Hi, we run a group of care homes and day centres, and we want our own powered standing aid: someone who can't stand by themselves sits on it, is raised to standing, and drives it round the building. Today that takes two carers and a hoist. We operate and repair these ourselves, so our technician must be able to change worn parts and motors with ordinary tools. We need 300 a year, at a build cost of about €2,500 each.

Users weigh up to 120 kg. The seat should be no higher than 520 mm for getting on, and the support behind the hips should reach at least 900 mm for tall people. Sitting to standing in half a minute or less. They need something level in front that takes 300 N of leaning, seated and standing. Their knees mustn't buckle: allow 400 N from each, and let a carer adjust for leg length over at least 50 mm without tools. If the power dies, a carer must be able to let the person down. An emergency stop has to be within the user's reach.

It has to drive straight through doors with 750 mm clear width, and its rear has to pass either side of chair feet up to 450 mm apart over the outside. Keep it under 1,250 mm long, since our lifts are small, and aim for 70 kg because we load them into vans. At least 2.5 km/h on the flat, and ramps of 1 in 20. One charge should cover 30 sit-to-stands and 3 km of driving, and a flat battery shouldn't park the machine. Indoor use only, wiped down with disinfectant every day.

**Design reasoning**

**What the brief means in loads**

A 120 kg user is 1,180 N. The worst pose is sitting, with that weight far behind whatever carries it. Heights are from the floor and distances run rearward from the drive axle.

**Decisions**

1. **Drive in front, casters behind.** Two gearmotors steer by their difference in speed. At the rear, each would reach 184 mm inward from its mounting face at 300, leaving 232 mm for a chair. In front they fit under the cover, beside the column.

2. **Legs that step outward.** Straight legs at 270 mm from the middle would leave 353 mm between casters swung inward, too little for a 450 mm chair. For straight legs at 327, the cross member would have to run on into the drive wheels. So each leg starts at 270 and steps out to 327: 467 mm stays free with the casters swung in, and trailing casters measure 734 over all.
   - The swivels stand at 866, almost under the saddle's middle at 844. Further back would add length.
   - I allow 700 N a caster: 560 from the user, the rest for the machine. At the leg's root, 700 N × 758 mm = 531 N m, or about 78 MPa in 30 × 60 × 3 tube of S355.

3. **A saddle on a lever.** A seat that only rises leaves the hips bent. A lever pivoted on the column turns the saddle through 67°, taking its middle 427 mm up and 190 mm forward.
   - Seated, the lever needs 1,180 N × 416 mm = 491 N m. The actuator acts 140 mm from the pivot, so it pushes 3,500 N of its 6,000 for the user alone; the rest is for the tray and whoever leans on it.
   - At the top its arm is 107 mm, but the load has fallen to 267 N m: 2,500 N.
   - The saddle's ribs drop behind the lever, which puts its top at 463 mm.

4. **A second actuator for body height.** The swing alone ends at 890 mm, short of 900, and at one height for everybody. So the whole carriage rides up another 160 mm.
   - Both actuators are one bought type: one spare covers both. At 8 mm/s a stroke takes 20 s.
   - Their screws lock themselves. A red knob on each lowers the user against a brake without current, but the lift's does so only while the guide is well greased.

5. **A long sliding guide.** The seated user and the carriage put about 910 N m on the guide. With levels 140 mm apart, each would take 6,500 N; at 277 mm it is 3,300 N.
   - Acetal liners and bronze shoes run on a greased 40 × 60 × 4 stainless mast. Set screws press up the shoes and take up wear, so tube tolerances do and nothing is machined to fit.
   - The mast sees about 85 MPa. With friction at 0.2 the lift needs 2,800 N of 6,000.

6. **The tray follows by a link.** A third actuator would cost money and be one more thing to repair. A link from the saddle lever turns the main arm by 43°; a parallel guide link keeps the tray level while it rises 146 mm.
   - Pivots are 14 mm hardened pins in pressed bronze bushes. The saddle pivot carries 2,730 N over 2 × 14 × 14 mm, or 7 MPa. Each of these pins comes out after one screw.

7. **Wheel drive.** With 200 kg in all, 1 in 20 takes 98 N and rolling about 39 N (2%). Two motors at 8.9 N m on a 101 mm radius give 176 N. At 75 rpm the speed is 2.9 km/h. A 2 N m motor brake through 32:1 holds 64 N m a wheel; parking on the ramp needs 10 N m in all.

8. **Knee supports set by hand.** Each pad's bracket slides 60 mm in steps of 10 over a peg, and a star knob below clamps it. The foot always reaches at least 34 mm in front of the knob, so 400 N at a height of 103 mm pulls the stud with 1,210 N. From a knee 100 mm higher on the pad, with the tilt at its stop, it is 2,390 N.

9. **Footplate.** It is 5 mm 6061 between bearers 390 mm apart. A central 1,180 N gives 115 N m; over the 256 mm left behind the column notch that is 108 MPa.
   - The carriage comes down to 39 mm above the plate, low enough to crush a foot. So a guard, a bent hoop of 3 mm anodised aluminium 60 mm high, stands round that space, and the column's foot closes its front. It reaches 62 mm from the middle, past the release knob at 54, and leaves each foot 190 mm.
   - Behind the guard the saddle actuator stays 140 mm above the plate, and the saddle lever 314.

10. **Power and leads.** A 24 V, 20 Ah pack slides off its dock, so a charged one can replace it. Five leads hang in a loop beside the column, which rolls as the carriage lifts. The stop button sits on the right rail, under the tray; it drops the lift relays and the wheel drives.

**Making, at 300 a year**

- Frame, column and links: sawn tube and laser-cut plate, some bent, welded in jigs, reamed or tapped after welding, then powder-coated, except for the mast. S355 carries most of the load.
- Side rails: bent tube.
- Front cover and tray: vacuum-formed ABS with 3° of draft, trimmed on a router. At this volume injection tools would swamp the cost.
- Saddle, chest pad and knee pads: self-skinning foam, which wipes clean.
- Pins: turned from 42CrMo4, hardened and ground.
- Bought: gearmotors, wheels, casters, actuators, battery and dock, joystick, handset, power module, stop station, bushes.

**Assembly and service**

1. Fit casters and footplate to the coated base, then gearmotors, wheels, lift board and power module.
2. Bolt on the post with six M8 screws.
3. Put liners, shoes and lift actuator into the carriage, lower it over the mast, set the shoes and pin the rod.
4. Pin in the saddle lever with its actuator, then link, arm, guide link and tray carrier, all from the right. The foot guard is screwed down once that actuator is pinned, and comes off before it.
5. Fit controls, tray and knee supports, and lay the leads.
6. Cover, dock and battery go on last and come off first.

**Check against the brief**

- 120 kg: the actuators carry it, and so do the legs (78 of 355 MPa), mast (85 of about 200) and footplate (108 of about 240). Lever, cheeks, saddle ribs and welds have still to be worked out; then to be tested with ballast.
- Seat at most 520 mm: met, 463. Hip support at least 900: met, 1,050 at the saddle's middle.
- Half a minute: met by the rated speed for the swing, 20 s. A tall user who also needs the full lift takes 40 s if the two run in turn, so the carer then holds both keys down at once: 20 s.
- Level support, 300 N: the parallel links keep it level; strength to be tested, once the twist in the open main arm from a lean on one side is worked out. Seated, the tray is 898 − 463 = 435 mm above the saddle, well above even tall users' elbows (about 300 mm). So the linkage probably has to start it lower, and users must try it before that is fixed.
- Knees: 60 mm by hand, but only fore and aft. The pads' height is fixed, and the buyer must say whether their 208 mm suits all shins; if not, they need a height setting too. 400 N to be tested: twist in the channel may raise the stud's pull to an estimated 3,400 N or more, and the knob's maker must first say what it holds.
- Lowering without power: missed so far. Release knobs are fitted, but the column sinks by its load only while the guide is well greased. As daily wiping takes grease off, it needs liners and shoes that stay well below a friction of (1,180 + 300 for the carriage) / (2 × 3,300) = 0.22 when dry; tests must pick them.
- Emergency stop: fitted at the right hand; reach to be tried with users.
- 750 mm door: to be tested. It measures 734 over the cover and over the trailing casters. That leaves (750 − 734) / 2 = 8 mm a side for steering and for spread in the formed covers, where a cover of 746 would leave 2. Casters further in would take room at a chair, where (467 − 450) / 2 = 8.5 mm a side is left. Casters still swinging round reach 841, so they must trail first. Reversing in the doorway can jam them: that stays open, and the swivels may need a stop against swinging outward. The drive wheels measure 730 over all, and the cover is cut away round them.
- 450 mm chair feet: met, 467 at worst. A chair seat above about 410 mm, as most are, meets the lowered saddle's ribs first. So the saddle must be up for the approach; how the user then gets onto it isn't solved, and needs trying with users.
- Length under 1,250: met, 1,126 at worst, with the tray fully forward and the casters swinging round.
- 70 kg: missed; I estimate about 80. The steel base and column make up nearly half of that. They must lose about 10 kg. Legs and mast weigh only about 9 kg together, so thinner walls there aren't enough: plates and the other tubes must get lighter too, and their strength and stiffness have to be worked out.
- 2.5 km/h: met, 2.9. Ramp: the torque suffices, but grip is to be tested, as only about 65 N of a seated user's weight rests on the driven wheels; the machine's own share has to be worked out.
- One charge: about 4 Ah for the stands and 3 Ah for driving at half efficiency, of 20; to be tested. Battery swap: the pack slides off, but charges only on a machine, which can't drive meanwhile. A separate charging dock for spares must be added.
- Repair with ordinary tools: met for motors, wheels, casters and actuators, which are held by screws, nuts and pins. Worn bushes have to be pressed out of their links in a vice.
- Disinfectant: coated steel, ABS and skinned foam wipe clean; to be tested at the pivots and the greased mast, which have no seals. Some disinfectants crack ABS, so the buyer must name theirs before the grade is chosen.
- €2,500: not costed; quotes must settle it before release. Sawn and laser-cut steel, formed covers, the sliding guide, the tray link and one actuator type serve it.
- Weak spots: a foot lifted over the 60 mm guard can still get under the carriage or the saddle lever as they come down. The actuators stop closing at 300 N of pull, but the weight being lowered comes on top. So the carer must watch the feet, and the guard has to be tried with users. The model below has neither the lighter parts, nor a charging dock for spares, nor liners and shoes proved to run dry. The guide, the guard's trial, the way onto the saddle, the strengths still to be worked out and the quotes hold up its release. After reversing, the casters stand up to 11 mm in front of the saddle's middle as it starts to swing, so rearward tipping needs a test too.

design.py (build123d, millimetres) builds the pieces and their assembly, and ends with product, the parts list, where each made piece names the folder of its shop programs. Its other words: bodies: what moves as one, the first standing still; joins: how the copies of a body hold; joints: a tree, each at 0 in the pose drawn; stops: copies that meet at the end of a range; loops: pins that close a linkage; rolls: how it runs on the floor; cables: drawn only; order: each copy with the way it comes from, and how far; show: about six seconds of the product at work; along: threaded on before the wire is fixed; carries: the load of its use; yearly: how many are made in a year; spec: the ratings, loads, sizes and flows of such a product; drives: what moves each axis; tools: tool points with their payload. Part 1 of 4:

FILE: design.py
"""Powered standing mobility aid: two driven front wheels, a lifting column, and a saddle lever that also raises the tray.

x runs to the user's left, y to the rear; the origin lies on the floor under the middle of the drive axle.
Pairs of figures are (y, z) in the side view; a third figure is a corner's radius.
"""

from math import acos, atan2, ceil, cos, degrees, dist, floor, hypot, radians, sin, tan

from build123d import *


def toward(start, length, angle):
    """The point at that length and angle from start."""
    return (start[0] + length * cos(radians(angle)), start[1] + length * sin(radians(angle)))


def bearing(start, end):
    return degrees(atan2(end[1] - start[1], end[0] - start[0]))


SIDES = (1, -1)  # left, right
CLEAR = {3: 3.4, 4: 4.5, 5: 5.5, 6: 6.6, 8: 9}  # clearance holes

# Wheels and gearmotors
WHEEL_R, WHEEL_W, WHEEL_X, RIM_R = 101, 54, 337, 86
TREAD_BLOCKS, TREAD_DEPTH = 28, 2.8
SHAFT_D, KEY_W, KEY_L, KEY_AT = 17, 5, 25, 28  # shaft and key to DIN 6885
HUB_SEAT = (12, 44)  # from the gearbox's face
MOTOR_FACE, MOTOR_OFFSET, MOTOR_ANGLE, CLUTCH_ANGLE = 300, 60, 55, 130
GEARBOX_R, GEARBOX_L, MOTOR_R, MOTOR_L, BRAKE_L, PILOT_D, SCREW_R = 44, 36, 40, 112, 36, 36, 35
AXLE = (0, WHEEL_R)
MOTOR_AXIS, CLUTCH = toward(AXLE, MOTOR_OFFSET, MOTOR_ANGLE), toward(AXLE, MOTOR_OFFSET, CLUTCH_ANGLE)
GEARBOX_HOLES = [toward(at, SCREW_R, MOTOR_ANGLE + s * angle) for at, angle in ((AXLE, 120), (MOTOR_AXIS, 60)) for s in SIDES]
LEVER_X, LEVER_L, LEVER_T, LEVER_SWING = 213, 80, 4, 20
CASTER_R, CASTER_Y, CASTER_TRAIL, CASTER_HALF, CASTER_TYRE = 50, 866, 27, 38, 14

# Base
BASE_Z, BASE_H = 44, 60
BASE_TOP, BASE_MID = BASE_Z + BASE_H, BASE_Z + BASE_H / 2
CROSS_Y, CROSS_WALL = (75, 135), 3
LEG_W, LEG_WALL, LEG_X, LEG_OUT_X, JOG_Y, JOG_ANGLE = 30, 3, 270, 327, 503, 60  # the casters stay inside the width of 734, for a 750 door
JOG_TUBE = (LEG_W, BASE_H, 5, 7.5)  # hot-finished, with a thicker wall, as the jog is twisted
JOG_L = (LEG_OUT_X - LEG_X) / sin(radians(JOG_ANGLE))
JOG_END = JOG_Y + JOG_L * cos(radians(JOG_ANGLE))
GUSSET, GUSSET_T = [(20, -45, 3), (20, 0, 20), (11, 45, 4)], 3  # half width, from the leg's root
RAMP_Y, NOSE_Y, LEG_END, CAP_T = 736, 674, 918, 2  # the ramp stays clear of the caster's pedal as it swings round
BOSS_D, CASTER_Z = 18, BASE_TOP - 4
BOSS_L, STEM_L, STEM_HEX = BASE_TOP + LEG_W - CASTER_Z, 15, (22, 4)
SEAT_T, FOOT_T, FOOT_HALF, FOOT_Y, SEAT_WINDOW = 10, 12, 64, (70, 240), (50, 110, 10)  # column seat and foot
FOOT_Z = BASE_TOP + SEAT_T
FOOT_HOLES = [(s * 51, y) for s in SIDES for y in (88, 160, 226)]
MOTOR_PLATE_T = 5
MOTOR_PLATE = [(139, 40, 3), (139, 106, 3), (92, 140, 30), (46, 214, 6), (4, 214, 6), (-50, 112, 20), (-30, 66, 30), (40, 40, 40)]
STEP_Z, STEP_T, STEP_HALF, STEP_Y, STEP_PITCH, STEP_RIBS, STEP_SCREW_X = 70, 5, 252, 502, 35, 10, 211
STEP_FRONT = STEP_Y - STEP_RIBS * STEP_PITCH
STEP_NOTCH, GROOVE_D, GROOVE_DEPTH = (68, 94), 4, 0.6
STEP_SCREWS = [STEP_PITCH * (k + 0.5) for k in range(STEP_RIBS)]
GUARD_HALF, GUARD_Y, GUARD_H, GUARD_T, GUARD_FOOT = 62, (244, 392, 420), 60, 3, 22  # y: its front, the end of its feet, its rear
GUARD_SCREWS = [(s * 74, STEP_SCREWS[k]) for s in SIDES for k in (3, 6)]  # from the footplate's front edge, between its grooves
BEARER_W, BEARER_T = 60, 6
SHELF_Z, SHELF_T, SHELF_HALF, SHELF_FRONT, SHELF_LIP, SHELF_DROP = 100, 2, 110, -4, 18, 34
SHELF_SCREW_X, SHELF_SCREW_Z, RIVET_NUT = (-80, 0, 80), 78, (7, 10)  # M5
MODULE_X, MODULE_Y, MODULE_SIZE, MODULE_EARS, MODULE_HOLES = -166, sum(CROSS_Y) / 2, (124, 56, 44), (150, 24, 3), (-69, 69)
SOCKET_H, SOCKETS = 10, {"right motor": -42, "joystick": -21, "left motor": 0, "link": 21, "battery": 42}
PLUG_HEAD, PLUG_SHANK = 3, 10  # of the plugs in open tube ends

# Lift board, on the shelf and under a hood; its own y runs to the front
BOARD, BOARD_R, BOARD_Y, STANDOFF = (186, 58, 1.6), 2, 31.5, (4.2, 8)
BOARD_Z = SHELF_Z + STANDOFF[1]
BOARD_HOLES = [(x, y) for x in (-88, 88) for y in (-24, 24)] + [(-32, 24), (20, 24)]
STANDOFFS = [(-x, BOARD_Y - y) for x, y in BOARD_HOLES]
PLUGS = {"lift": (-54, 15.5), "handset": (-13, 23.5), "stop": (5, 23.5), "saddle": (12, 14.5), "link": (33, 23.5), "supply": (72.5, 22.5)}
HOOD_HALF, HOOD_Y, HOOD_H, HOOD_T, HOOD_FOOT, HOOD_GAP = 96, (0, 69), 50, 1.5, 13, 4  # the gap: from a corner to the walls beside it
HOOD_SCREWS = [(s * (HOOD_HALF + 8), sum(HOOD_Y) / 2) for s in SIDES]
COMB_X, COMB_PITCH, COMB_Z, COMB = -46, 8, 139, (56, 47, 6)  # where the first lead enters the hood
LEAD_D = {"lift": 5, "handset": 4, "stop": 4, "saddle": 5, "link": 3, "supply": 5}  # in the comb's order
COMB_HOLES = {name: COMB_X - k * COMB_PITCH for k, name in enumerate(LEAD_D)}
COMB_MID = sum(COMB_HOLES.values()) / len(COMB_HOLES)
HOOD_NOTCH = (48, 42)  # in the rear wall, behind the comb

# Front cover
SKIN = 3  # wall of the formed covers
COVER_Z, DECK_Z, FENDER_Z, COVER_DRAFT, COVER_EDGE = 123, 209, 228, 3, 8  # the walls lean 3 degrees to leave the tool
COVER_PLAN = [(367, 143, 52), (367, -100, 22), (175, -100, 10), (175, -15, 8)]  # (x, y) of the left half
FENDER_X = (246, 268)
NOSE_HALF, NOSE_OUT, NOSE_R, NOSE_Z, BAY_HALF = 78, (9, 27), 16, 133, 165  # the nose stands out by so much at its sides and in its middle
ARCH, ARCH_R, ARCH_X, ARCH_FRONT_Z, TRIM_R = (-3, 104), 99, 298, 166, 8
SCOOP_Y, SCOOP_SIZE, SCOOP_DEPTH, LEVER_SLOT = -38, (92, 42), 10, (46, 8)
LEVER_SLOT_Y = -32
DIMPLE, DIMPLE_D, DIMPLE_DEPTH = (72, 113), 30, 6
FENDER_SCREW = (289, 25)
NOTCH_HALF, NOTCH_Y, NOTCH_R = 51, 62, 10  # the cover lifts past the knee flanges, and draws off to the front
RELIEF_HALF, RELIEF_Z = 96, 146  # the rear wall clears the column's foot and the leads
POST_D, BRACKET_T, BRACKET_W, BRACKET_Z, BRACKET_L = 12, 4, 30, 199, 27

# Column
CHEEK_X, CHEEK_T = 30, 3
POST_X, POST_T, POST_Z = 36, 5, FOOT_Z + FOOT_T
POST_SIDE = [(72, POST_Z), (197, POST_Z), (197, 356, 6), (150, 356, 20), (100, 344, 20), (72, 362, 3)]
POST_FRONT_Y, POST_FRONT_H, POST_FRONT_T = 72, 218, 3
SLIDE, SLIDE_Y, SLIDE_Z = (60, 80, 3), 198, (151, 600)  # a finger's room stays over the column's foot
MAST, MAST_TOP = (40, 60, 4, 6), 620  # polished stainless tube, greased and not coated
# The guide has two levels. At each, a fixed acetal liner lies before the mast and one to its left; behind it and to its right, two set screws press up a bronze shoe.
# The screws are set with the carriage on the mast. They take up 1.9 of tolerance and wear, and the tube's seam lies in the gap behind the right shoes.
GLIDE, GLIDE_Z, GLIDE_PLAY, GLIDE_PITCH, GLIDE_SIDE_Y = (44, 30), (166, 443), 0.05, 24, 196
LINER_T, SHOE_T, GLIDE_PAD, GLIDE_ACCESS_D = 6, 6, (44, 18, 3), 10
DOG, SHOE_HOLE, PEG, PEG_PROUD = (5.5, 4, 12), 5.7, (5, 5), 2  # ISO 4028 M8 x 12: the point, its length, the screw's length
BORE_HALF = (SLIDE[0] / 2 - SLIDE[2], SLIDE[1] / 2 - SLIDE[2])
MAST_X, MAST_Y = BORE_HALF[0] - LINER_T - GLIDE_PLAY - MAST[0] / 2, SLIDE_Y - BORE_HALF[1] + LINER_T + GLIDE_PLAY + MAST[1] / 2
GLIDE_HOLES = [(s * GLIDE_PITCH / 2, 0) for s in SIDES]
GLIDE_SIDE_HOLES = [(GLIDE_SIDE_Y + u, z) for z in GLIDE_Z for u, _ in GLIDE_HOLES]
HANGER, HANGER_Z, LUG_Z, DOCK_SCREW_Z = (30, 8), 215, 529, 256  # below the lug
ARM_PIVOT, GUIDE_PIVOT, SEAT_PIVOT = (195, 649), (92, 700), (428, 534)
LIFT_TOP, SEAT_FOOT, STAY = (137, 634), (265, 133), (428, 484)
CHEEK = [(158, SLIDE_Z[0]), (246, SLIDE_Z[0], 5), (252, 110, 5), (276, 108, 12), (285, 132, 15), (275, 152, 15), (277, 328, 50), (392, 456, 40), (505, 447, 25), (546, 398, 10),
         (565, 408, 10), (554, 490, 10), (478, 521, 40), (433, 562, 20), (334, 514, 16), (196, 724, 25), (67, 731, 18), (65, 621, 14), (158, 621, 3)]
HEAD_PLATE_Y, HEAD_PLATE_Z = 67, (654, 712)
WEB_START, WEB_L, WEB_ANGLE, STAY_D = (336, 506), 70, 27, 12

# Pivots: pins in flanged bronze bushes
PIN_D, PIN_PLAY, BUSH_D, BUSH_L, BUSH_FLANGE, SLEEVE_D, END_PLAY = 14, 0.05, 18, 14, (22, 2), 24, 0.4
BUSH_PRESS, SLEEVE_HOLE = 0.04, 24.25  # r7 in a reamed H7 seat; room for a sleeve that is welded in
PIN_THREAD, EYE_PIN_D, EYE_PIN_THREAD = (8, 16), 12, (5, 12)
WASHER, EYE_WASHER = (9, 28, 3), (5.3, 15, 1.2)  # DIN 440 M8, ISO 7093 M5
PIN_HEAD, PIN_FLAT, PIN_FLOAT, KEEPER, LEAD_IN = (20, 3), 7.5, 0.5, (16, 6, 3), 0.5  # the head's flat lies against a welded keeper, so that the pin can't turn
SPACER, CHEEK_BOSS_D, LEVER_BOSS_D = (16, 1.5), 20, 22  # all are welded in, and centre an actuator's eye
SET_FLAT, SET_SCREW, SET_ANGLE = (6, 1), (5, 6), -41  # the lever's pin ends flush, and set screws hold it by two flats

# Actuators: both of one type
CLOSED, STROKE, EYE_D, EYE_W, ROD_D, TUBE_D = 362, 160, 28, 24, 28, 36
CASE_Z, CASE_HALF, CASE_Y, CAP_END, TUBE_END = (28, 196), 39, (11, 62), 284, 332
RELEASE_AT, RELEASE_PULL, OUTLET_AT, OUTLET_L = (36, 60), 8, (30, 164), 4  # on the case's right side
CASE_SCREWS = [(y, z) for y in (18, 55) for z in (40, 184)]
SEAT_ACT_ANGLE = 49
LIFT_FOOT = (LIFT_TOP[0], LIFT_TOP[1] - CLOSED)
SEAT_EYE = toward(SEAT_FOOT, CLOSED, SEAT_ACT_ANGLE)

# Tray linkage
ARM_L, ARM_ANGLE, ARM_HALF, ARM_T, ARM_TOP, ARM_END, ARM_DEPTH, ARM_BELLY = 320, 30, 25, 3, 24, 20, 18, 26
ARM_LINK = (170, -6)  # along and across the arm
ARM_HEAD, GUIDE_HEAD = toward(ARM_PIVOT, ARM_L, ARM_ANGLE), toward(GUIDE_PIVOT, ARM_L, ARM_ANGLE)
GUIDE, COPE_TIP = (40, 25, 2), 5
LINK_TOP, LINK_FOOT = toward(toward(ARM_PIVOT, ARM_LINK[0], ARM_ANGLE), ARM_LINK[1], ARM_ANGLE + 90), (540, 554)
LINK_L, LINK_X, LINK_T = dist(LINK_TOP, LINK_FOOT), 8, 5
LINK = [(-18, -18, 16), (18, -18, 16), (30, -10, 30), (LINK_L - 45, -2, 30), (LINK_L - 16, -18, 16), (LINK_L + 18, -18, 16), (LINK_L + 18, 16, 18), (LINK_L - 30, 25, 60), (22, 15, 40), (-18, 19, 16)]

# Saddle lever and saddle
# The lever's front edge is cut back, and stays 25 from the stay bar
LEVER_PLATE = [(410, 552, 17.5), (446, 552, 17), (506, 502, 10), (519, 520, 20), (520, 574, 19), (560, 574, 19), (560, 446, 10), (524, 382, 18), (481, 390, 18), (454, 516, 30), (410, 516, 17.5)]
BRIDGE_Y, BRIDGE_T, BRIDGE_Z = 550, 10, (450, 528)
BRIDGE_HOLES = [(s * 10, z) for s in SIDES for z in (461, 517)]
RIB_X, RIB_T, PAN_Z, PAN_T = 10, 8, 438, 3
RIB_Y = BRIDGE_Y + 2 * BRIDGE_T
RIB = [(RIB_Y, 470), (622, 472, 15), (642, 424, 40), (700, 411, 60), (800, 418, 100), (950, 428, 4), (950, PAN_Z), (686, PAN_Z, 15), (660, 504, 35), (RIB_Y, 506)]
SADDLE_Y, SADDLE_Z, SADDLE_L = 688, 421, 312
SADDLE_PLAN = [(34, 12), (66, 68), (93, 156), (92, 234), (68, 293)]  # half width, from the nose
SADDLE_DOME = [(0, 0), (14, 2), (27, 8), (37, 20), (42, 40)]  # height, inset
PAN = [(22, 14, 8), (62, 130, 40), (62, 274, 35)]  # half width, from the nose

# Tray, rails and controls
TRAY_Z, TRAY_LOW, TRAY_DRAFT, TRAY_EDGE = 898, 856, 3, 6
TRAY_HALF, TRAY_Y, TRAY_CORNERS = 312, (230, 562), (64, 30)
TRAY_HEM, TRAY_FLAP, FLAP_Y, APRON_X = 882, 865, (328, 536), (150, 186)
BEAD_H, BEAD_W, SIDE_BEAD, FRONT_BEAD = 4, 18, (294, 300, 540), (248, 330)
CHEST_R, CHEST_Y, CHEST_D, CHEST_ANGLE = 336, 502, 31, 34
BATTEN, BATTEN_SCREW_X = (520, 40, 10), 200
BEAM, BEAM_HALF, BEAM_Y, RAIL_SEAT = (25, 30, 3), 290, (312, 472), 25.4
BEAM_TOP = TRAY_Z - SKIN - BATTEN[2]
BEAM_Z = BEAM_TOP - BEAM[1]
RAIL_D, RAIL_WALL, RAIL_R, RAIL_X, RAIL_Z, RAIL_SEAMS = 25, 2, 38, 264, (709, 864), (280, 540)
RAIL = [(683, RAIL_Z[1], RAIL_R), (908, RAIL_Z[0], 45), (42, RAIL_Z[0], RAIL_R), (126, RAIL_Z[1], RAIL_R)]  # the rear end is one wide bend
STRUT_Y = (BEAM_Y[0], 507)
RAIL_GUSSET, RAIL_GUSSET_T = [(140, 875, 3), (251, 875, 3), (251, 851, 1), (272, 851, 3), (272, 834, 3), (140, 834, 25)], 3  # (x, z), behind the front beam
CARRIER = [(BEAM_Y[0] + BEAM[0] / 2, BEAM_TOP - 2), (BEAM_Y[0] + BEAM[0] / 2, BEAM_Z + 2), (484, 782, 17), (494, 820, 20), (BEAM_Y[1] + BEAM[0] / 2 - 2, BEAM_Z),
           (BEAM_Y[1] - BEAM[0] / 2, BEAM_Z), (BEAM_Y[1] - BEAM[0] / 2, BEAM_TOP - 2)]
PANEL_X, PANEL_Y, PANEL_TOP, PANEL_T, CONTROL_Z = (-128, 68), (220, 316), 903, 5, 888
HANDSET_FRONT, HANDSET_REAR, HANDSET_D, HANDSET_SCREW_X, HANDSET_SUNK, HANDSET_LEAD_X = (124, 32), (132, 36), 40, 43, 10, -19
JOYSTICK_X, STICK_Y, STICK_Z, JOYSTICK_SCREW_X, STICK_TILT = -102, 146, 936, 11, 15
JOYSTICK = [(18, 15, 936, 947), (24, 23, 931, 951), (38, 28, 925, 950), (60, 31, 916, 944), (90, 33, 903, 937),
            (125, 34, 896, 934), (156, 34, 896, 933), (174, 31, 898, 930), (183, 24, 902, 923)]  # y, half width, z0, z1
STATION, STATION_SCREWS, STATION_HOLE = (60, 60, 45), [(-20, -20), (20, 20)], 12  # the stop button's box, on the right rail under the tray
STOP_PLATE = (70, 70, 3)
STOP_AT = (STRUT_Y[1] - RAIL_D / 2 - STOP_PLATE[0] / 2, RAIL_Z[1] - RAIL_D / 2 - STOP_PLATE[1] / 2)

# Knee supports
KNEE_X, KNEE_Z = 181, 428
KNEE_FLANGE, KNEE_FLANGE_T, KNEE_FLANGE_HOLES = [(116, 352, 8), (116, 304, 10), (150, 294, 8), (178, 294, 8), (178, 352, 4)], 4, [(131, 331), (164, 307)]
KNEE_TUBE, CHANNEL_Z, CHANNEL_Y, CHANNEL, CLAMP_Y = (25, 25, 2), 321, (146, 234), (60, 25, 4), 184  # the channel ends clear of the pad at every setting and tilt
SLIDER_W, SLIDER_T, SLIDER_R, SLIDER_Y, SLIDER_TOP, KNEE_TRAVEL = 44, 8, 18, (130, 268), 470, (-40, 20)  # the foot's tip stays 34 or more before the knob, so that it can't prise it
SLIDER_Z = CHANNEL_Z + CHANNEL[2]
KNEE_PEG, INDEX_PITCH, INDEX_HOLE = (13, 164), 10, (5.3, 2.5)  # a peg in the channel stands in one of a row of blind holes under the slider
KNOB_STUD, KNOB_PITCH, KNOB_TURNS = 20, 1.25, 2  # with the knob let out by these turns, the slider lifts off the peg
KNEE_LIFT, KNOB_OFF = KNOB_TURNS * KNOB_PITCH, ceil((KNOB_STUD - CHANNEL[2] - SLIDER_T) / KNOB_PITCH)
CLAMP = (50, 28, 10)
BARREL_D, BARREL_L, BARREL_PITCH, KNEE_TILT, BOLT_PLAY, FORK_PLAY, WAVE_GAP = 18, 46, 26, 15, 0.2, 0.3, 0.8
KNEE_PIVOT = (SLIDER_Y[1] + BARREL_D / 2, KNEE_Z)
BACK_Y, BACK, BACK_SUNK = 302, (164, 164, 6), 3
STRAP, STRAP_SCREW_X, STRAP_Z, FORK_T = (112, 26, 3), 45, 50, 4
FORK = [(BACK_Y - STRAP[2], 364), (BACK_Y - STRAP[2], 496, 4), (268, 496, 16), (260, 388, 20), (284, 364, 8)]
PAD, PAD_CORNER, PAD_DEPTH, PAD_EDGE, PAD_HOLLOW = (206, 208), 26, (78, 100), 10, (73, 30)  # depth below and above; the hollow's half width, and the foam under it

# Battery pack, which slides down onto the rail of its dock
PACK_Z, PACK_HALF, PACK_DRAFT = 213, 60, 1
PACK_FRONT, PACK_SEAM, PACK_REAR, SEAM = -28, 14, 54, 0.8
PACK_ROOF = [(PACK_FRONT - 2, 526, 538), (PACK_SEAM, 541, 553), (PACK_REAR + 2, 532, 536)]  # y, height at the sides, in the middle
PACK_PANEL, PACK_NOTCH, PACK_SWITCH = (62, 256, 370), (26, 20, 523), (-14, 459)  # the notch before the lug: half width, front, floor
SWITCH_BARREL = [(0, -20), (6, -20), (6, -6), (8, -6), (8, -3), (6, -3), (6, 0)]  # with its nut behind the wall
GRIP_R, GRIP_Y, GRIP_Z = 30, PACK_FRONT - 12, 533
DOCK_T, DOCK_Z, DOCK_SUNK, DOCK_OUTLET_Z = 9.5, 232, 3.5, 246
DOCK_RAIL, DOCK_RAIL_Z, DOCK_PLAY = (7, 4, 12, 7.5), (270, 510), 0.25  # half width and height of the neck, and of the head
HANGER_Y = POST_FRONT_Y - HANGER[1]
DOCK_Y = HANGER_Y - DOCK_T
CONTACT, CONTACTS = (4, 10), [(s * 4, DOCK_Y - DOCK_RAIL[1]) for s in SIDES]  # plus and minus stand on the rail's end

# Cable holders on the right of the column: two on the cheek, one on the post
LANES, LOOP_Y, LOOP_Z = (7, 14, 21, 28, 35), (255, 185), 140
HOLDERS = [(-CHEEK_X - CHEEK_T, 205, 585), (-CHEEK_X - CHEEK_T, LOOP_Y[0], 290), (-POST_X - POST_T, LOOP_Y[1], 262)]
CLIP_H, BEAM_CLIPS, ARM_CLIPS = 7, [(x, BEAM_Y[1] - BEAM[0] / 2, BEAM_Z + BEAM[1] / 2) for x in (-170, -90)], [(u, -8) for u in (225, 115)]  # for the stop button's lead

WIDE, NARROW = CHEEK_X, ARM_HALF - ARM_T  # half the room inside the forks


# ---------------------------------------------------------------- sketches and planes


def outline(corners, about=(0, 0)):
    """A face through the corners, measured from about; a third figure rounds that corner."""
    points = [(c[0] - about[0], c[1] - about[1]) for c in corners]
    turn = sum(a[0] * b[1] - b[0] * a[1] for a, b in zip(points, points[1:] + points[:1]))
    with BuildSketch() as face:
        Polygon(*(points if turn > 0 else points[::-1]), align=None)
        for point, corner in zip(points, corners):
            if len(corner) > 2:
                fillet(face.vertices().sort_by_distance((*point, 0))[0], corner[2])
    return face.sketch


def both_halves(half):
    return half + [(-c[0], *c[1:]) for c in half[::-1]]


def measured(about, *points):
    return [(p[0] - about[0], p[1] - about[1]) for p in points]


def inset(sketch, amount):
    return Sketch([Face(sketch.face().outer_wire().offset_2d(-amount))]) if amount else sketch


def box_section(w, h, wall, corner=None):
    corner = corner or 2 * wall
    with BuildSketch() as section:
        RectangleRounded(w, h, corner)
        RectangleRounded(w - 2 * wall, h - 2 * wall, corner - wall, mode=Mode.SUBTRACT)
    return section.sketch


def ring(outside, bore):
    with BuildSketch() as section:
        Circle(outside / 2)
        Circle(bore / 2, mode=Mode.SUBTRACT)
    return section.sketch


def saw_cut(at, mitre=0, bevel=0):
    return Plane((0, 0, at), z_dir=(-tan(radians(mitre)), -tan(radians(bevel)), 1))


def lathe_profile(corners):
    """(radius, z) corners as a face in the plane of the z axis."""
    return Plane.XZ * outline(corners)


def side_plane(x):
    return Plane((x, 0, 0), x_dir=(0, 1, 0), z_dir=(1, 0, 0))


UP, DOWN = (Align.CENTER, Align.CENTER, Align.MIN), (Align.CENTER, Align.CENTER, Align.MAX)


def tube(section, length, start=(0, 0), end=(0, 0)):
    """A length of stock along z, with (mitre, bevel) at each end."""
    with BuildPart() as piece:
        extrude(Plane.XY.offset(-100) * section, length + 200, dir=(0, 0, 1))
        split(bisect_by=saw_cut(0, *start), keep=Keep.TOP)
        split(bisect_by=saw_cut(length, *end), keep=Keep.BOTTOM)
    return piece.part


def plate(face, thickness, *holes):
    """A flat piece; each set of holes is (diameter, places)."""
    with BuildPart() as piece:
        extrude(face, thickness, dir=(0, 0, 1))
        for d, places in holes:
            with Locations(*places):
                Hole(d / 2)
    return piece.part


def pin_plate(face, thickness, pins, *holes):
    """A flat piece with reamed holes, (diameter, places), that have a lead-in on the face from which the pins come."""
    with BuildPart() as piece:
        add(plate(face, thickness, *holes))
        for d, places in pins:
            with Locations(*[Location((*at, 0), (180, 0, 0)) for at in places]):
                CounterSinkHole(d / 2, d / 2 + LEAD_IN, counter_sink_angle=90)
    return piece.part


def strip(w, h, r):
    with BuildSketch() as face:
        RectangleRounded(w, h, r) if r else Rectangle(w, h)
    return face.sketch


def angle_section(a, b, t, r):
    """A bent section: legs a along x and b along y, outside, from the corner at the origin."""
    return outline([(0, 0, r + t), (a, 0), (a, t), (t, t, r), (t, b), (0, b)])


def channel_section(w, h, t):
    return outline(both_halves([(w / 2, 0, 2 * t), (w / 2, h), (w / 2 - t, h), (w / 2 - t, t, t)]))


# ---------------------------------------------------------------- base


def make_cross_member():
    """Along z; its front face looks to -x."""
    with BuildPart() as piece:
        extrude(box_section(BASE_H, BASE_H, CROSS_WALL), 2 * MOTOR_FACE)
        with Locations(*[Location((-BASE_H / 2, SHELF_SCREW_Z - BASE_MID, MOTOR_FACE + x), (0, -90, 0)) for x in SHELF_SCREW_X]):
            Hole(RIVET_NUT[0] / 2, CROSS_WALL + 1)
        with Locations(*[Location((0, BASE_H / 2, MOTOR_FACE + MODULE_X + x), (-90, 0, 0)) for x in MODULE_HOLES]):
            Hole(RIVET_NUT[0] / 2, CROSS_WALL + 1)
    return piece.part


def make_column_stub():
    return tube(box_section(BASE_H, BASE_H, CROSS_WALL), FOOT_Y[1] - CROSS_Y[1])


def make_leg_front():
    return tube(box_section(LEG_W, BASE_H, LEG_WALL), JOG_Y - CROSS_Y[1], end=(-JOG_ANGLE / 2, 0))


def make_leg_gusset():
    """Ties a leg's upper or lower wall to the cross member's."""
    return plate(outline(both_halves(GUSSET)), GUSSET_T)


def make_leg_jog():
    return tube(box_section(*JOG_TUBE), JOG_L, (-JOG_ANGLE / 2, 0), (-JOG_ANGLE / 2, 0))


def make_leg_rear_left():
    return tube(box_section(LEG_W, BASE_H, LEG_WALL), RAMP_Y - JOG_END, (JOG_ANGLE / 2, 0), (0, 45))


def make_leg_rear_right():
    return tube(box_section(LEG_W, BASE_H, LEG_WALL), RAMP_Y - JOG_END, (-JOG_ANGLE / 2, 0), (0, 45))


def make_leg_top():
    with BuildPart() as piece:
        add(tube(box_section(LEG_W, LEG_W, LEG_WALL), LEG_END - NOSE_Y, start=(0, 45)))
        with Locations(Location((0, -LEG_W / 2, CASTER_Y - NOSE_Y), (90, 0, 0))):
            Hole((BOSS_D + 0.25) / 2)
    return piece.part


def make_ramp_cap():
    return plate(strip(LEG_W - 2, 82, 3), CAP_T)


def make_nose_cap():
    return plate(strip(LEG_W - 2, 40, 3), CAP_T)


def make_end_cap():
    return plate(strip(LEG_W - 2, LEG_W - 2, 3), CAP_T)


def make_caster_boss():
    """Takes the caster's M12 stem; welded into both walls of the leg, and ground flush on top."""
    with BuildPart() as piece:
        Cylinder(BOSS_D / 2, BOSS_L, align=DOWN)
        add(blind_hole(12, STEM_L + 3), mode=Mode.SUBTRACT)
    return piece.part


def make_column_seat():
    middle = (0, sum(FOOT_Y) / 2)
    with BuildPart() as piece:
        add(plate(strip(2 * FOOT_HALF, FOOT_Y[1] - FOOT_Y[0], 6), SEAT_T, (8, measured(middle, *FOOT_HOLES))))
        extrude(strip(*SEAT_WINDOW), SEAT_T, mode=Mode.SUBTRACT)
    return piece.part


def make_motor_plate():
    return plate(outline(MOTOR_PLATE, AXLE), MOTOR_PLATE_T, (PILOT_D + 0.4, [(0, 0)]), (CLEAR[6], measured(AXLE, *GEARBOX_HOLES)))


def make_cover_bracket():
    """The leg along x carries the cover."""
    with BuildPart() as piece:
        extrude(angle_section(BRACKET_L, FENDER_Z - SKIN - BRACKET_Z, BRACKET_T, BRACKET_T), BRACKET_W / 2, both=True)
        with Locations(Location((MOTOR_FACE - FENDER_SCREW[0], 0, 0), (90, 0, 0))):
            Hole(4 / 2, BRACKET_T + 1)
    return piece.part


POST_L = DECK_Z - DIMPLE_DEPTH - SKIN - BASE_TOP


def make_cover_post():
    with BuildPart() as piece:
        Cylinder(POST_D / 2, POST_L, align=DOWN)
        add(blind_hole(4, 12), mode=Mode.SUBTRACT)
    return piece.part


def blind_hole(d, depth):
    """A tapped hole below z = 0: the thread, and the core drill's run-out and point under it."""
    core = {4: 3.3, 5: 4.2, 8: 6.8, 12: 10.2}[d] / 2
    bottom = -depth - d / 2 - 1
    with BuildPart() as hole:
        revolve(lathe_profile([(0, 0), (d / 2, 0), (d / 2, -depth), (core, -depth), (core, bottom), (0, bottom - core * tan(radians(20)))]), Axis.Z)
    return hole.part


def make_footplate_bearer():
    length = STEP_Y - STEP_FRONT
    with BuildPart() as piece:
        Box(BEARER_W, BEARER_T, length, align=UP)
        with Locations(*[Location((STEP_SCREW_X - (LEG_X - LEG_W / 2 - BEARER_W / 2), 0, z), (90, 0, 0)) for z in STEP_SCREWS]):
            Hole(4 / 2)
    return piece.part


def make_footplate():
    length, notch, deep = STEP_Y - STEP_FRONT, STEP_NOTCH[0] / 2, STEP_NOTCH[1]
    face = outline(both_halves([(STEP_HALF, length, 4), (STEP_HALF, 0, 4), (notch, 0, 3), (notch, deep, 3)]))
    with BuildPart() as piece:
        add(plate(face, STEP_T, (CLEAR[4], [(s * STEP_SCREW_X, y) for s in SIDES for y in STEP_SCREWS]), (5, GUARD_SCREWS)))
        with Locations(*[(0, k * STEP_PITCH, STEP_T - GROOVE_DEPTH + GROOVE_D / 2) for k in range(1, STEP_RIBS)]):
            Cylinder(GROOVE_D / 2, 2 * STEP_HALF + 2, rotation=(0, 90, 0), mode=Mode.SUBTRACT)
    return piece.part


def make_foot_guard():
    """Keeps feet out from under the carriage: a hoop, open to the front, with a foot bent out along each side. Origin over the product's, on the footplate."""
    half, t, (front, bend, rear) = GUARD_HALF, GUARD_T, GUARD_Y
    hoop = outline(both_halves([(half, rear, 5 * t), (half, bend), (half - t, bend), (half - t, rear - t, 4 * t)]))
    with BuildPart() as piece:
        extrude(hoop, GUARD_H, dir=(0, 0, 1))
        for s in SIDES:
            side = outline([(s * (half - t), 0, 2 * t), (s * (half + GUARD_FOOT), 0), (s * (half + GUARD_FOOT), t), (s * half, t, t), (s * half, GUARD_H), (s * (half - t), GUARD_H)])
            extrude(Plane.XZ.offset(-front) * side, bend - front, dir=(0, 1, 0))
        with Locations(*[(x, STEP_FRONT + y) for x, y in GUARD_SCREWS]):
            Hole(CLEAR[5] / 2)
    return piece.part


def make_board_shelf():
    """Origin under the floor, at the cross member's face."""
    t, front = SHELF_T, SHELF_FRONT - CROSS_Y[0]
    section = outline([(front, SHELF_LIP), (front, 0, 2 * t), (-t, 0, t), (-t, -SHELF_DROP), (0, -SHELF_DROP), (0, t, 2 * t), (front + t, t, t), (front + t, SHELF_LIP)])
    with BuildPart() as piece:
        extrude(side_plane(0) * section, SHELF_HALF, both=True)
        for d, places in ((STANDOFF[0], STANDOFFS), (4, HOOD_SCREWS)):
            with Locations(*measured((0, CROSS_Y[0]), *places)):
                Hole(d / 2)
        with Locations(*[Location((x, 0, SHELF_SCREW_Z - SHELF_Z), (90, 0, 0)) for x in SHELF_SCREW_X]):
            Hole(CLEAR[5] / 2, 2 * t)
    return piece.part


def make_board_hood():
    """Origin over the product's, level with its feet; the ends and the long walls are bent down from the roof."""
    t, (front, rear) = HOOD_T, HOOD_Y
    ends = outline(both_halves([(HOOD_HALF, HOOD_H, 2 * t), (HOOD_HALF, t, t), (HOOD_HALF + HOOD_FOOT, t), (HOOD_HALF + HOOD_FOOT, 0), (HOOD_HALF - t, 0, 2 * t), (HOOD_HALF - t, HOOD_H - t, t)]))
    walls = outline([(front, 0), (front, HOOD_H, 2 * t), (rear, HOOD_H, 2 * t), (rear, 0), (rear - t, 0), (rear - t, HOOD_H - t, t), (front + t, HOOD_H - t, t), (front + t, 0)])
    with BuildPart() as piece:
        extrude(Plane.XZ.offset(-front - HOOD_GAP) * ends, rear - front - 2 * HOOD_GAP, dir=(0, 1, 0))
        extrude(side_plane(0) * walls, HOOD_HALF - HOOD_GAP, both=True)
        with Locations((COMB_MID, rear, 0)):
            Box(HOOD_NOTCH[0], 4 * t, HOOD_NOTCH[1], align=UP, mode=Mode.SUBTRACT)
        with Locations(*HOOD_SCREWS):
            Hole(CLEAR[4] / 2)
    return piece.part


def make_lead_comb():
    """Origin in the middle of its lower edge; each lead is pressed down a slit into a hole that grips it."""
    height = COMB_Z - SHELF_Z - SHELF_T
    with BuildPart() as piece:
        with BuildSketch():
            Rectangle(*COMB[:2], align=(Align.CENTER, Align.MIN))
            for name, x in COMB_HOLES.items():
                with Locations((x - COMB_MID, height)):
                    Circle(LEAD_D[name] / 2, mode=Mode.SUBTRACT)
                    Rectangle(2, COMB[1], align=(Align.CENTER, Align.MIN), mode=Mode.SUBTRACT)
        extrude(amount=COMB[2])
    return piece.part


def make_lift_board():
    return plate(strip(*BOARD[:2], BOARD_R), BOARD[2], (3.2, BOARD_HOLES))


def cover_form(under=0, below=0):
    """The front cover as a solid, from its lower edge up; under: how far inside its outer face; below: how far it runs on down."""
    lean, deck, fender = tan(radians(COVER_DRAFT)), DECK_Z - COVER_Z - under, FENDER_Z - COVER_Z - under
    slope = atan2(FENDER_Z - DECK_Z, FENDER_X[1] - FENDER_X[0])
    shift = under * tan(slope / 2)
    valley = outline([(-FENDER_X[1] - shift - 10 / tan(slope), fender + 10), (-FENDER_X[0] - shift, deck), (FENDER_X[0] + shift, deck), (FENDER_X[1] + shift + 10 / tan(slope), fender + 10)])
    with BuildPart() as form:
        plan = inset(outline(both_halves(COVER_PLAN)), under - below * lean)
        extrude(Plane.XY.offset(-below) * plan, fender + below, dir=(0, 0, 1), taper=COVER_DRAFT)
        extrude(Plane.XZ * valley, 200, both=True, mode=Mode.SUBTRACT)
        creases = [e for e in form.edges().filter_by(Axis.Y) if e.center().Z > deck - 1 and FENDER_X[0] - 1 < abs(e.center().X) < FENDER_X[1] + 5]
        fillet([e for e in creases if e.center().Z > fender - 1], 16 - under)
        fillet([e for e in form.edges().filter_by(Axis.Y) if abs(e.center().Z - deck) < 0.1 and abs(abs(e.center().X) - FENDER_X[0] - shift) < 0.1], 8 + under)
        walls = [f for f in form.faces() if abs(f.normal_at().Z) < 0.1]
        rim = [e for f in walls for e in f.edges() if e.bounding_box().min.Z > deck - 1]
        fillet(rim, COVER_EDGE - under)
        # nose under the pack
        front, rise, noses = COVER_PLAN[-1][1], DECK_Z - COVER_Z - COVER_EDGE - 3, []
        for z in (-below, rise):
            up = z / rise
            sides, middle = (front - out * (1 - up) + back * up for out, back in zip(NOSE_OUT, (8, 5)))
            with BuildSketch(mode=Mode.PRIVATE) as nose:
                with BuildLine():
                    ThreePointArc((-NOSE_HALF, sides), (0, middle), (NOSE_HALF, sides))
                    Polyline((NOSE_HALF, sides), (NOSE_HALF + 12, sides + 36), (-NOSE_HALF - 12, sides + 36), (-NOSE_HALF, sides))
                make_face()
                fillet(nose.vertices().group_by(Axis.Y)[0], NOSE_R)
            noses.append(Plane.XY.offset(z) * inset(nose.sketch, 1.04 * under))
        loft(noses)
        # scoops round the freewheel levers, and dimples for the screws
        grow = 2 * under * tan(radians(27.5))
        with BuildSketch(Plane.XY.offset(deck)) as scoops:
            with Locations(*[(s * LEVER_X, SCOOP_Y) for s in SIDES]):
                SlotOverall(SCOOP_SIZE[0] + grow, SCOOP_SIZE[1] + grow, rotation=90)
        extrude(scoops.sketch, -SCOOP_DEPTH, taper=35, mode=Mode.SUBTRACT)
        with Locations(*[(s * DIMPLE[0], DIMPLE[1], deck) for s in SIDES]):
            Cone((DIMPLE_D + grow) / 2 - DIMPLE_DEPTH * tan(radians(35)), (DIMPLE_D + grow) / 2, DIMPLE_DEPTH, align=DOWN, mode=Mode.SUBTRACT)
    return form.part


def wheel_arch():
    """What is trimmed off over a wheel, seen from the side."""
    with BuildSketch() as arch:
        with Locations((ARCH[0], ARCH[1] - COVER_Z)):
            Circle(ARCH_R)
        with Locations((ARCH[0], ARCH_FRONT_Z - COVER_Z)):
            Rectangle(150, 100, align=(Align.MAX, Align.MAX))
    return arch.sketch


def make_front_cover():
    """Origin over the product's, at the height of the lower edge."""
    with BuildPart() as piece:
        add(cover_form())
        add(cover_form(SKIN, 1), mode=Mode.SUBTRACT)
        for s in SIDES:
            extrude(side_plane(s * 339) * wheel_arch(), 40, dir=(s, 0, 0), mode=Mode.SUBTRACT)
            top = ARCH_FRONT_Z - COVER_Z
            extrude(Plane.XZ.offset(80) * outline([(s * ARCH_X, -5), (s * ARCH_X, top, TRIM_R), (s * 350, top), (s * 350, -5)]), 30, dir=(0, -1, 0), mode=Mode.SUBTRACT)
        extrude(Plane.XZ * outline(both_halves([(BAY_HALF, -5), (BAY_HALF, NOSE_Z - COVER_Z, TRIM_R)])), 60, dir=(0, -1, 0), mode=Mode.SUBTRACT)
        with Locations((0, COVER_PLAN[0][1], RELIEF_Z - COVER_Z)):
            Box(2 * RELIEF_HALF, 20, 40, align=DOWN, mode=Mode.SUBTRACT)
        extrude(outline(both_halves([(NOTCH_HALF, 160), (NOTCH_HALF, NOTCH_Y, NOTCH_R)])), 150, both=True, mode=Mode.SUBTRACT)
        with BuildSketch() as openings:
            with Locations(*[(s * LEVER_X, LEVER_SLOT_Y) for s in SIDES]):
                SlotOverall(*LEVER_SLOT, rotation=90)
            with Locations(*[(s * x, y) for s in SIDES for x, y in (DIMPLE, FENDER_SCREW)]):
                Circle(5 / 2)
        extrude(openings.sketch, 150, mode=Mode.SUBTRACT)
    return piece.part


# ---------------------------------------------------------------- column


def make_column_foot():
    middle = (0, sum(FOOT_Y) / 2)
    return plate(strip(2 * FOOT_HALF, FOOT_Y[1] - FOOT_Y[0], 6), FOOT_T, (CLEAR[8], measured(middle, *FOOT_HOLES)), (10, measured(middle, (MAST_X, MAST_Y))))


def make_post_side():
    """A key reaches the guide's lower front screw through the hole near its foot."""
    holes = (8, measured(LIFT_FOOT, *KNEE_FLANGE_HOLES)), (GLIDE_ACCESS_D, measured(LIFT_FOOT, GLIDE_SIDE_HOLES[0]))
    return pin_plate(outline(POST_SIDE, LIFT_FOOT), POST_T, [(EYE_PIN_D, [(0, 0)])], *holes)


def make_post_front():
    return plate(strip(2 * POST_X, POST_FRONT_H, 0), POST_FRONT_T)


def make_mast():
    return tube(box_section(*MAST), MAST_TOP - POST_Z)


def lug(width, foot):
    """An upright strip with a round top; origin in the dock's upper screw."""
    with BuildSketch() as face:
        Circle(width / 2)
        Rectangle(width, LUG_Z - foot, align=(Align.CENTER, Align.MAX))
    return face.sketch


def make_pack_hanger():
    return plate(lug(HANGER[0], HANGER_Z), HANGER[1], (5, [(0, 0), (0, DOCK_SCREW_Z - LUG_Z)]))


def make_glide_liner():
    return plate(strip(*GLIDE, 3), LINER_T, (PEG[0] + 0.2, GLIDE_HOLES))


def make_glide_shoe():
    """It hangs on the screws' points, and bears on their shoulders."""
    return plate(strip(*GLIDE, 0), SHOE_T, (SHOE_HOLE, GLIDE_HOLES))


def make_glide_pad():
    """Thickens the slide tube's rear wall for the threads."""
    return plate(strip(*GLIDE_PAD[:2], 3), GLIDE_PAD[2], (8, GLIDE_HOLES))


def make_peg():
    """Stands 3 deep in its wall; plug-welded, and ground flush behind."""
    with BuildPart() as piece:
        Cylinder(PEG[0] / 2, PEG[1], align=UP)
    return piece.part


def cheek(*holes):
    pins = [(PIN_D, measured(ARM_PIVOT, ARM_PIVOT, GUIDE_PIVOT, SEAT_PIVOT)), (EYE_PIN_D, measured(ARM_PIVOT, LIFT_TOP, SEAT_FOOT))]
    return pin_plate(outline(CHEEK, ARM_PIVOT), CHEEK_T, pins, (CLEAR[5], measured(ARM_PIVOT, STAY)), *holes)


def make_left_cheek():
    return cheek()


def make_right_cheek():
    return cheek((8, measured(ARM_PIVOT, *GLIDE_SIDE_HOLES)))


def guide_side(way, z):
    """In the slide tube: the middle of a liner or shoe, on the wall that lies that way; its z runs out through the wall."""
    x, y = (way[0] * BORE_HALF[0], GLIDE_SIDE_Y - SLIDE_Y) if way[0] else (0, way[1] * BORE_HALF[1])
    return Location(Plane((x, y, z - SLIDE_Z[0]), x_dir=(-way[1], way[0], 0), z_dir=(*way, 0)))


LINER_SEATS = [guide_side(way, z) for z in GLIDE_Z for way in ((0, -1), (1, 0))]
SHOE_SEATS = [guide_side(way, z) for z in GLIDE_Z for way in ((0, 1), (-1, 0))]


def make_slide_tube():
    with BuildPart() as piece:
        extrude(box_section(*SLIDE), SLIDE_Z[1] - SLIDE_Z[0])
        for d, seats in ((PEG[0] + 0.1, LINER_SEATS), (8, SHOE_SEATS)):
            with Locations(*[seat * Pos(*at, SLIDE[2]) for seat in seats for at in GLIDE_HOLES]):
                Hole(d / 2, SLIDE[2] + 1)
    return piece.part


def make_head_plate():
    return plate(strip(2 * CHEEK_X, HEAD_PLATE_Z[1] - HEAD_PLATE_Z[0], 0), CHEEK_T)


def make_horn_web():
    return plate(strip(2 * CHEEK_X, WEB_L, 0), CHEEK_T)


def make_stay_bar():
    """Ties the cheeks' horns together."""
    with BuildPart() as piece:
        Cylinder(STAY_D / 2, 2 * CHEEK_X)
        chamfer(piece.edges().filter_by(GeomType.CIRCLE), 0.5)
        with Locations(Location((0, 0, CHEEK_X)), Location((0, 0, -CHEEK_X), (180, 0, 0))):
            add(blind_hole(*EYE_PIN_THREAD), mode=Mode.SUBTRACT)
    return piece.part


# ---------------------------------------------------------------- pivots


def sleeve_length(half):
    return 2 * (half - BUSH_FLANGE[1] - END_PLAY)


def sleeve(half):
    with BuildPart() as piece:
        extrude(ring(SLEEVE_D, BUSH_D), sleeve_length(half) / 2, both=True)
        chamfer(piece.edges().filter_by(GeomType.CIRCLE), 0.5)
    return piece.part


def make_long_sleeve():
    return sleeve(WIDE)


def make_short_sleeve():
    return sleeve(NARROW)


def pin(d, half, thread):
    """Origin in the middle of its fork. It is a little longer than the fork is wide, so that the washer is clamped on its end; the head's flat looks to +x."""
    r, end, head = (d - PIN_PLAY) / 2, half + PIN_FLOAT, -half - PIN_HEAD[1]
    with BuildPart() as piece:
        revolve(lathe_profile([(0, end), (r - LEAD_IN, end), (r, end - LEAD_IN), (r, -half), (PIN_HEAD[0] / 2, -half), (PIN_HEAD[0] / 2, head), (0, head)]), Axis.Z)
        with Locations((PIN_FLAT, 0, head)):
            Box(PIN_HEAD[0], PIN_HEAD[0], PIN_HEAD[1], align=(Align.MIN, Align.CENTER, Align.MIN), mode=Mode.SUBTRACT)
        with Locations((0, 0, end)):
            add(blind_hole(*thread), mode=Mode.SUBTRACT)
    return piece.part


def make_long_pivot_pin():
    return pin(PIN_D, CHEEK_X + CHEEK_T, PIN_THREAD)


def make_short_pivot_pin():
    return pin(PIN_D, ARM_HALF, PIN_THREAD)


def make_post_pin():
    return pin(EYE_PIN_D, POST_X + POST_T, EYE_PIN_THREAD)


def make_cheek_pin():
    return pin(EYE_PIN_D, CHEEK_X + CHEEK_T, EYE_PIN_THREAD)


def make_pin_keeper():
    return plate(strip(*KEEPER[:2], 1), KEEPER[2])


def spacer_length(half):
    return half - EYE_W / 2 - END_PLAY


SET_X = NARROW - spacer_length(NARROW) / 2


def make_lever_pin():
    """The flats for the set screws look to +x."""
    r = (EYE_PIN_D - PIN_PLAY) / 2
    with BuildPart() as piece:
        Cylinder(r, 2 * ARM_HALF)
        chamfer(piece.edges().filter_by(GeomType.CIRCLE), LEAD_IN)
        with Locations(*[(EYE_PIN_D / 2 - SET_FLAT[1], 0, s * SET_X) for s in SIDES]):
            Box(r, 2 * r, SET_FLAT[0], align=(Align.MIN, Align.CENTER, Align.CENTER), mode=Mode.SUBTRACT)
    return piece.part


def make_post_spacer():
    return tube(ring(SPACER[0], SPACER[0] - 2 * SPACER[1]), spacer_length(POST_X))


def make_cheek_boss():
    return tube(ring(CHEEK_BOSS_D, EYE_PIN_D), spacer_length(WIDE))


def make_lever_boss():
    """Its set screw comes from +x."""
    length = spacer_length(NARROW)
    with BuildPart() as piece:
        extrude(ring(LEVER_BOSS_D, EYE_PIN_D), length)
        with Locations(Location((LEVER_BOSS_D / 2, 0, length / 2), (0, 90, 0))):
            Hole(SET_SCREW[0] / 2, LEVER_BOSS_D / 2)
    return piece.part


# ---------------------------------------------------------------- tray linkage and saddle lever

ARM_FLANGE = [(-ARM_END, ARM_TOP), (-ARM_END, -ARM_DEPTH, 14), (60, -ARM_DEPTH + 1), (ARM_LINK[0], -ARM_BELLY, 200),
              (ARM_L - 50, -ARM_DEPTH + 1), (ARM_L + ARM_END, -ARM_DEPTH, 14), (ARM_L + ARM_END, ARM_TOP)]


def make_main_arm():
    """A channel, open below; x runs along it from the lower pivot, z along the pins."""
    with BuildPart() as piece:
        back = Plane((-ARM_END, ARM_TOP, 0), x_dir=(0, 0, 1), z_dir=(1, 0, 0))
        extrude(back * channel_section(2 * ARM_HALF, ARM_TOP + ARM_BELLY, ARM_T), ARM_L + 2 * ARM_END, dir=(1, 0, 0))
        extrude(outline(ARM_FLANGE), ARM_HALF, both=True, mode=Mode.INTERSECT)
        with Locations((0, 0), (ARM_L, 0)):
            Hole(SLEEVE_HOLE / 2)
        with Locations(ARM_LINK):
            Hole(PIN_D / 2)
        with Locations(Location((*ARM_LINK, -ARM_HALF), (180, 0, 0))):
            CounterSinkHole(PIN_D / 2, PIN_D / 2 + LEAD_IN, ARM_T, counter_sink_angle=90)
    return piece.part


def coped(section, centres, d):
    """A tube along z between two round members that lie along x, at 0 and at centres."""
    with BuildPart() as piece:
        extrude(Plane.XY.offset(COPE_TIP) * section, centres - 2 * COPE_TIP, dir=(0, 0, 1))
        with Locations((0, 0, 0), (0, 0, centres)):
            Cylinder(d / 2, 100, rotation=(0, 90, 0), mode=Mode.SUBTRACT)
    return piece.part


def make_guide_link():
    return coped(box_section(*GUIDE), ARM_L, SLEEVE_D)


def make_link_plate():
    return plate(outline(LINK), LINK_T, (SLEEVE_HOLE, [(0, 0), (LINK_L, 0)]))


def make_lever_plate():
    pins = [(PIN_D, measured(SEAT_PIVOT, LINK_FOOT)), (EYE_PIN_D, measured(SEAT_PIVOT, SEAT_EYE))]
    return pin_plate(outline(LEVER_PLATE, SEAT_PIVOT), ARM_T, pins, (SLEEVE_HOLE, [(0, 0)]))


BRIDGE_MID = (0, sum(BRIDGE_Z) / 2)


def make_lever_bridge():
    return plate(strip(2 * NARROW, BRIDGE_Z[1] - BRIDGE_Z[0], 0), BRIDGE_T, (CLEAR[8], measured(BRIDGE_MID, *BRIDGE_HOLES)))


def make_saddle_flange():
    return plate(strip(2 * ARM_HALF, BRIDGE_Z[1] - BRIDGE_Z[0], 4), BRIDGE_T, (8, measured(BRIDGE_MID, *BRIDGE_HOLES)))


def make_saddle_rib():
    return plate(outline(RIB, (RIB_Y, PAN_Z)), RIB_T)


def make_saddle_pan():
    return plate(outline(both_halves(PAN)), PAN_T)


def saddle_form():
    """The saddle as a solid; origin under its nose."""
    widest, layers = max(w for w, _ in SADDLE_PLAN), []
    for z, by in SADDLE_DOME:
        points = [(0, 0), *SADDLE_PLAN, (0, SADDLE_L), *[(-w, y) for w, y in SADDLE_PLAN[::-1]]]
        with BuildSketch(Plane.XY.offset(z)) as layer:
            with BuildLine():
                Spline(*[(w * (1 - by / widest), by + y * (1 - 2 * by / SADDLE_L)) for w, y in points], periodic=True)
            make_face()
        layers.append(layer.sketch)
    with BuildPart() as form:
        loft(layers)
    return form.part

def saddle_pocket():
    """Room for the pan and the ribs."""
    deep = PAN_Z + PAN_T - SADDLE_Z
    with BuildPart() as pocket:
        extrude(Plane.XY.offset(deep) * inset(outline(both_halves(PAN)), -1), deep, dir=(0, 0, -1), taper=-2)
        extrude(Plane.XZ.offset(10) * outline(both_halves([(RIB_X + RIB_T + 2, 0), (RIB_X + RIB_T + 1, deep)])), 40, dir=(0, 1, 0))
    return pocket.part


def make_saddle():
    with BuildPart() as piece:
        add(saddle_form())
        add(saddle_pocket(), mode=Mode.SUBTRACT)
    return piece.part


# ---------------------------------------------------------------- tray and rails


def make_carrier_plate():
    return pin_plate(outline(CARRIER, ARM_HEAD), CHEEK_T, [(PIN_D, measured(ARM_HEAD, ARM_HEAD, GUIDE_HEAD))])


def make_tray_beam():
    """Along z, from its middle; the notches underneath lie over the rails."""
    over = RAIL_Z[1] - (BEAM_Z + BEAM[1] / 2)
    with BuildPart() as piece:
        extrude(box_section(*BEAM), BEAM_HALF, both=True)
        with BuildSketch(side_plane(0)) as notches:
            with Locations(*[(over - RAIL_D, s * RAIL_X) for s in SIDES]):
                SlotCenterToCenter(2 * RAIL_D, RAIL_SEAT)
        extrude(notches.sketch, BEAM[0], both=True, mode=Mode.SUBTRACT)
        with Locations(*[Location((0, -BEAM[1] / 2, s * BATTEN_SCREW_X), (90, 0, 0)) for s in SIDES]):
            Hole(CLEAR[5] / 2)
    return piece.part


def rail_path():
    """The bow's centre line, from its rear seam round to its front one."""
    return measured((RAIL_SEAMS[1], RAIL_Z[1]), (RAIL_SEAMS[1], RAIL_Z[1]), *RAIL, (RAIL_SEAMS[0], RAIL_Z[1]))


def make_side_rail():
    with BuildPart() as piece:
        with BuildLine() as path:
            FilletPolyline(*rail_path(), radius=[r for *_, r in RAIL])
        sweep(side_plane(0) * ring(RAIL_D, RAIL_D - 2 * RAIL_WALL), path.wire())
    return piece.part


def make_rail_top():
    """Closes the bow over its struts."""
    return tube(ring(RAIL_D, RAIL_D - 2 * RAIL_WALL), RAIL_SEAMS[1] - RAIL_SEAMS[0])


def make_rail_strut():
    return coped(ring(RAIL_D, RAIL_D - 2 * RAIL_WALL), RAIL_Z[1] - RAIL_Z[0], RAIL_D)


def make_rail_gusset():
    """Braces a rail's front strut against the beam; origin on the product's middle plane, under the beam."""
    return plate(outline(RAIL_GUSSET, (0, BEAM_Z)), RAIL_GUSSET_T)


def make_stop_plate():
    """Fills the corner between the right rail's top and its rear strut."""
    return plate(strip(*STOP_PLATE[:2], 5), STOP_PLATE[2], (CLEAR[4], STATION_SCREWS), (STATION_HOLE, [(0, 0)]))


PANEL_TAPS = [s * HANDSET_SCREW_X for s in SIDES]
PANEL_HOLES = [JOYSTICK_X + s * JOYSTICK_SCREW_X for s in SIDES]
PANEL_Z = BEAM_Z - PANEL_T


def make_control_bracket():
    """Origin at the outer corner of the bend."""
    with BuildPart() as piece:
        section = angle_section(PANEL_Y[1] - PANEL_Y[0], PANEL_TOP - PANEL_Z, PANEL_T, PANEL_T)
        extrude(side_plane(PANEL_X[0]) * section, PANEL_X[1] - PANEL_X[0], dir=(1, 0, 0))
        for d, places in ((4, PANEL_TAPS), (CLEAR[5], PANEL_HOLES)):
            with Locations(*[Location((x, 0, CONTROL_Z - PANEL_Z), (90, 0, 0)) for x in places]):
                Hole(d / 2, 2 * PANEL_T)
    return piece.part


TRAY_MID = sum(TRAY_Y) / 2
CHEST_CENTRE = CHEST_Y + CHEST_R


def tray_plan():
    with BuildSketch() as plan:
        add(outline(both_halves([(TRAY_HALF, TRAY_Y[1], TRAY_CORNERS[1]), (TRAY_HALF, TRAY_Y[0], TRAY_CORNERS[0])]), (0, TRAY_MID)))
        with Locations((0, CHEST_CENTRE - TRAY_MID)):
            Circle(CHEST_R - 4, mode=Mode.SUBTRACT)
        fillet([v for v in plan.vertices().group_by(Axis.Y)[-1] if abs(v.X) < TRAY_HALF - 60], 60)
    return plan.sketch


def tray_form(under=0, below=0):
    """The tray as a solid, from its lowest edge up; under: how far inside its outer face; below: how far it runs on down."""
    top, shrink = TRAY_Z - TRAY_LOW - under, 2 * under * tan(radians(20))
    with BuildPart() as form:
        plan = inset(tray_plan(), under - below * tan(radians(TRAY_DRAFT)))
        extrude(Plane.XY.offset(-below) * plan, top + below, dir=(0, 0, 1), taper=TRAY_DRAFT)
        fillet(form.faces().sort_by(Axis.Z)[-1].edges(), TRAY_EDGE - under)
        with BuildSketch(Plane.XY.offset(top)) as beads:
            with Locations(*[(s * SIDE_BEAD[0], sum(SIDE_BEAD[1:]) / 2 - TRAY_MID) for s in SIDES]):
                SlotOverall(SIDE_BEAD[2] - SIDE_BEAD[1] - shrink, BEAD_W - shrink, rotation=90)
            with Locations((0, FRONT_BEAD[0] - TRAY_MID)):
                SlotOverall(FRONT_BEAD[1] - shrink, BEAD_W - shrink)
        extrude(beads.sketch, BEAD_H, taper=50)
    return form.part


def make_tray():
    """Origin in the middle, at the height of the apron's lower edge."""
    hem, flap, front, rear = TRAY_HEM - TRAY_LOW, TRAY_FLAP - TRAY_LOW, FLAP_Y[0] - TRAY_MID, FLAP_Y[1] - TRAY_MID
    with BuildPart() as piece:
        add(tray_form())
        add(tray_form(SKIN, 1), mode=Mode.SUBTRACT)
        # the skirt is trimmed to its hem, except for the apron in front and a flap on each side
        with BuildPart(mode=Mode.SUBTRACT):
            with Locations((0, 0, hem)):
                Box(700, 400, hem + 2, align=DOWN)
            apron = outline(both_halves([(APRON_X[1], hem), (APRON_X[0], 0), (APRON_X[0], -2)]))
            extrude(Plane.XZ.offset(150) * apron, 50, dir=(0, -1, 0), mode=Mode.SUBTRACT)
            flaps = outline([(front - hem + flap, hem), (front, flap), (rear, flap), (rear + hem - flap, hem)])
            for s in SIDES:
                extrude(side_plane(s * (TRAY_HALF - 14)) * flaps, 30, dir=(s, 0, 0), mode=Mode.SUBTRACT)
    return piece.part


def make_tray_batten():
    return plate(strip(*BATTEN[:2], 5), BATTEN[2], (6, [(s * BATTEN_SCREW_X, 0) for s in SIDES]))
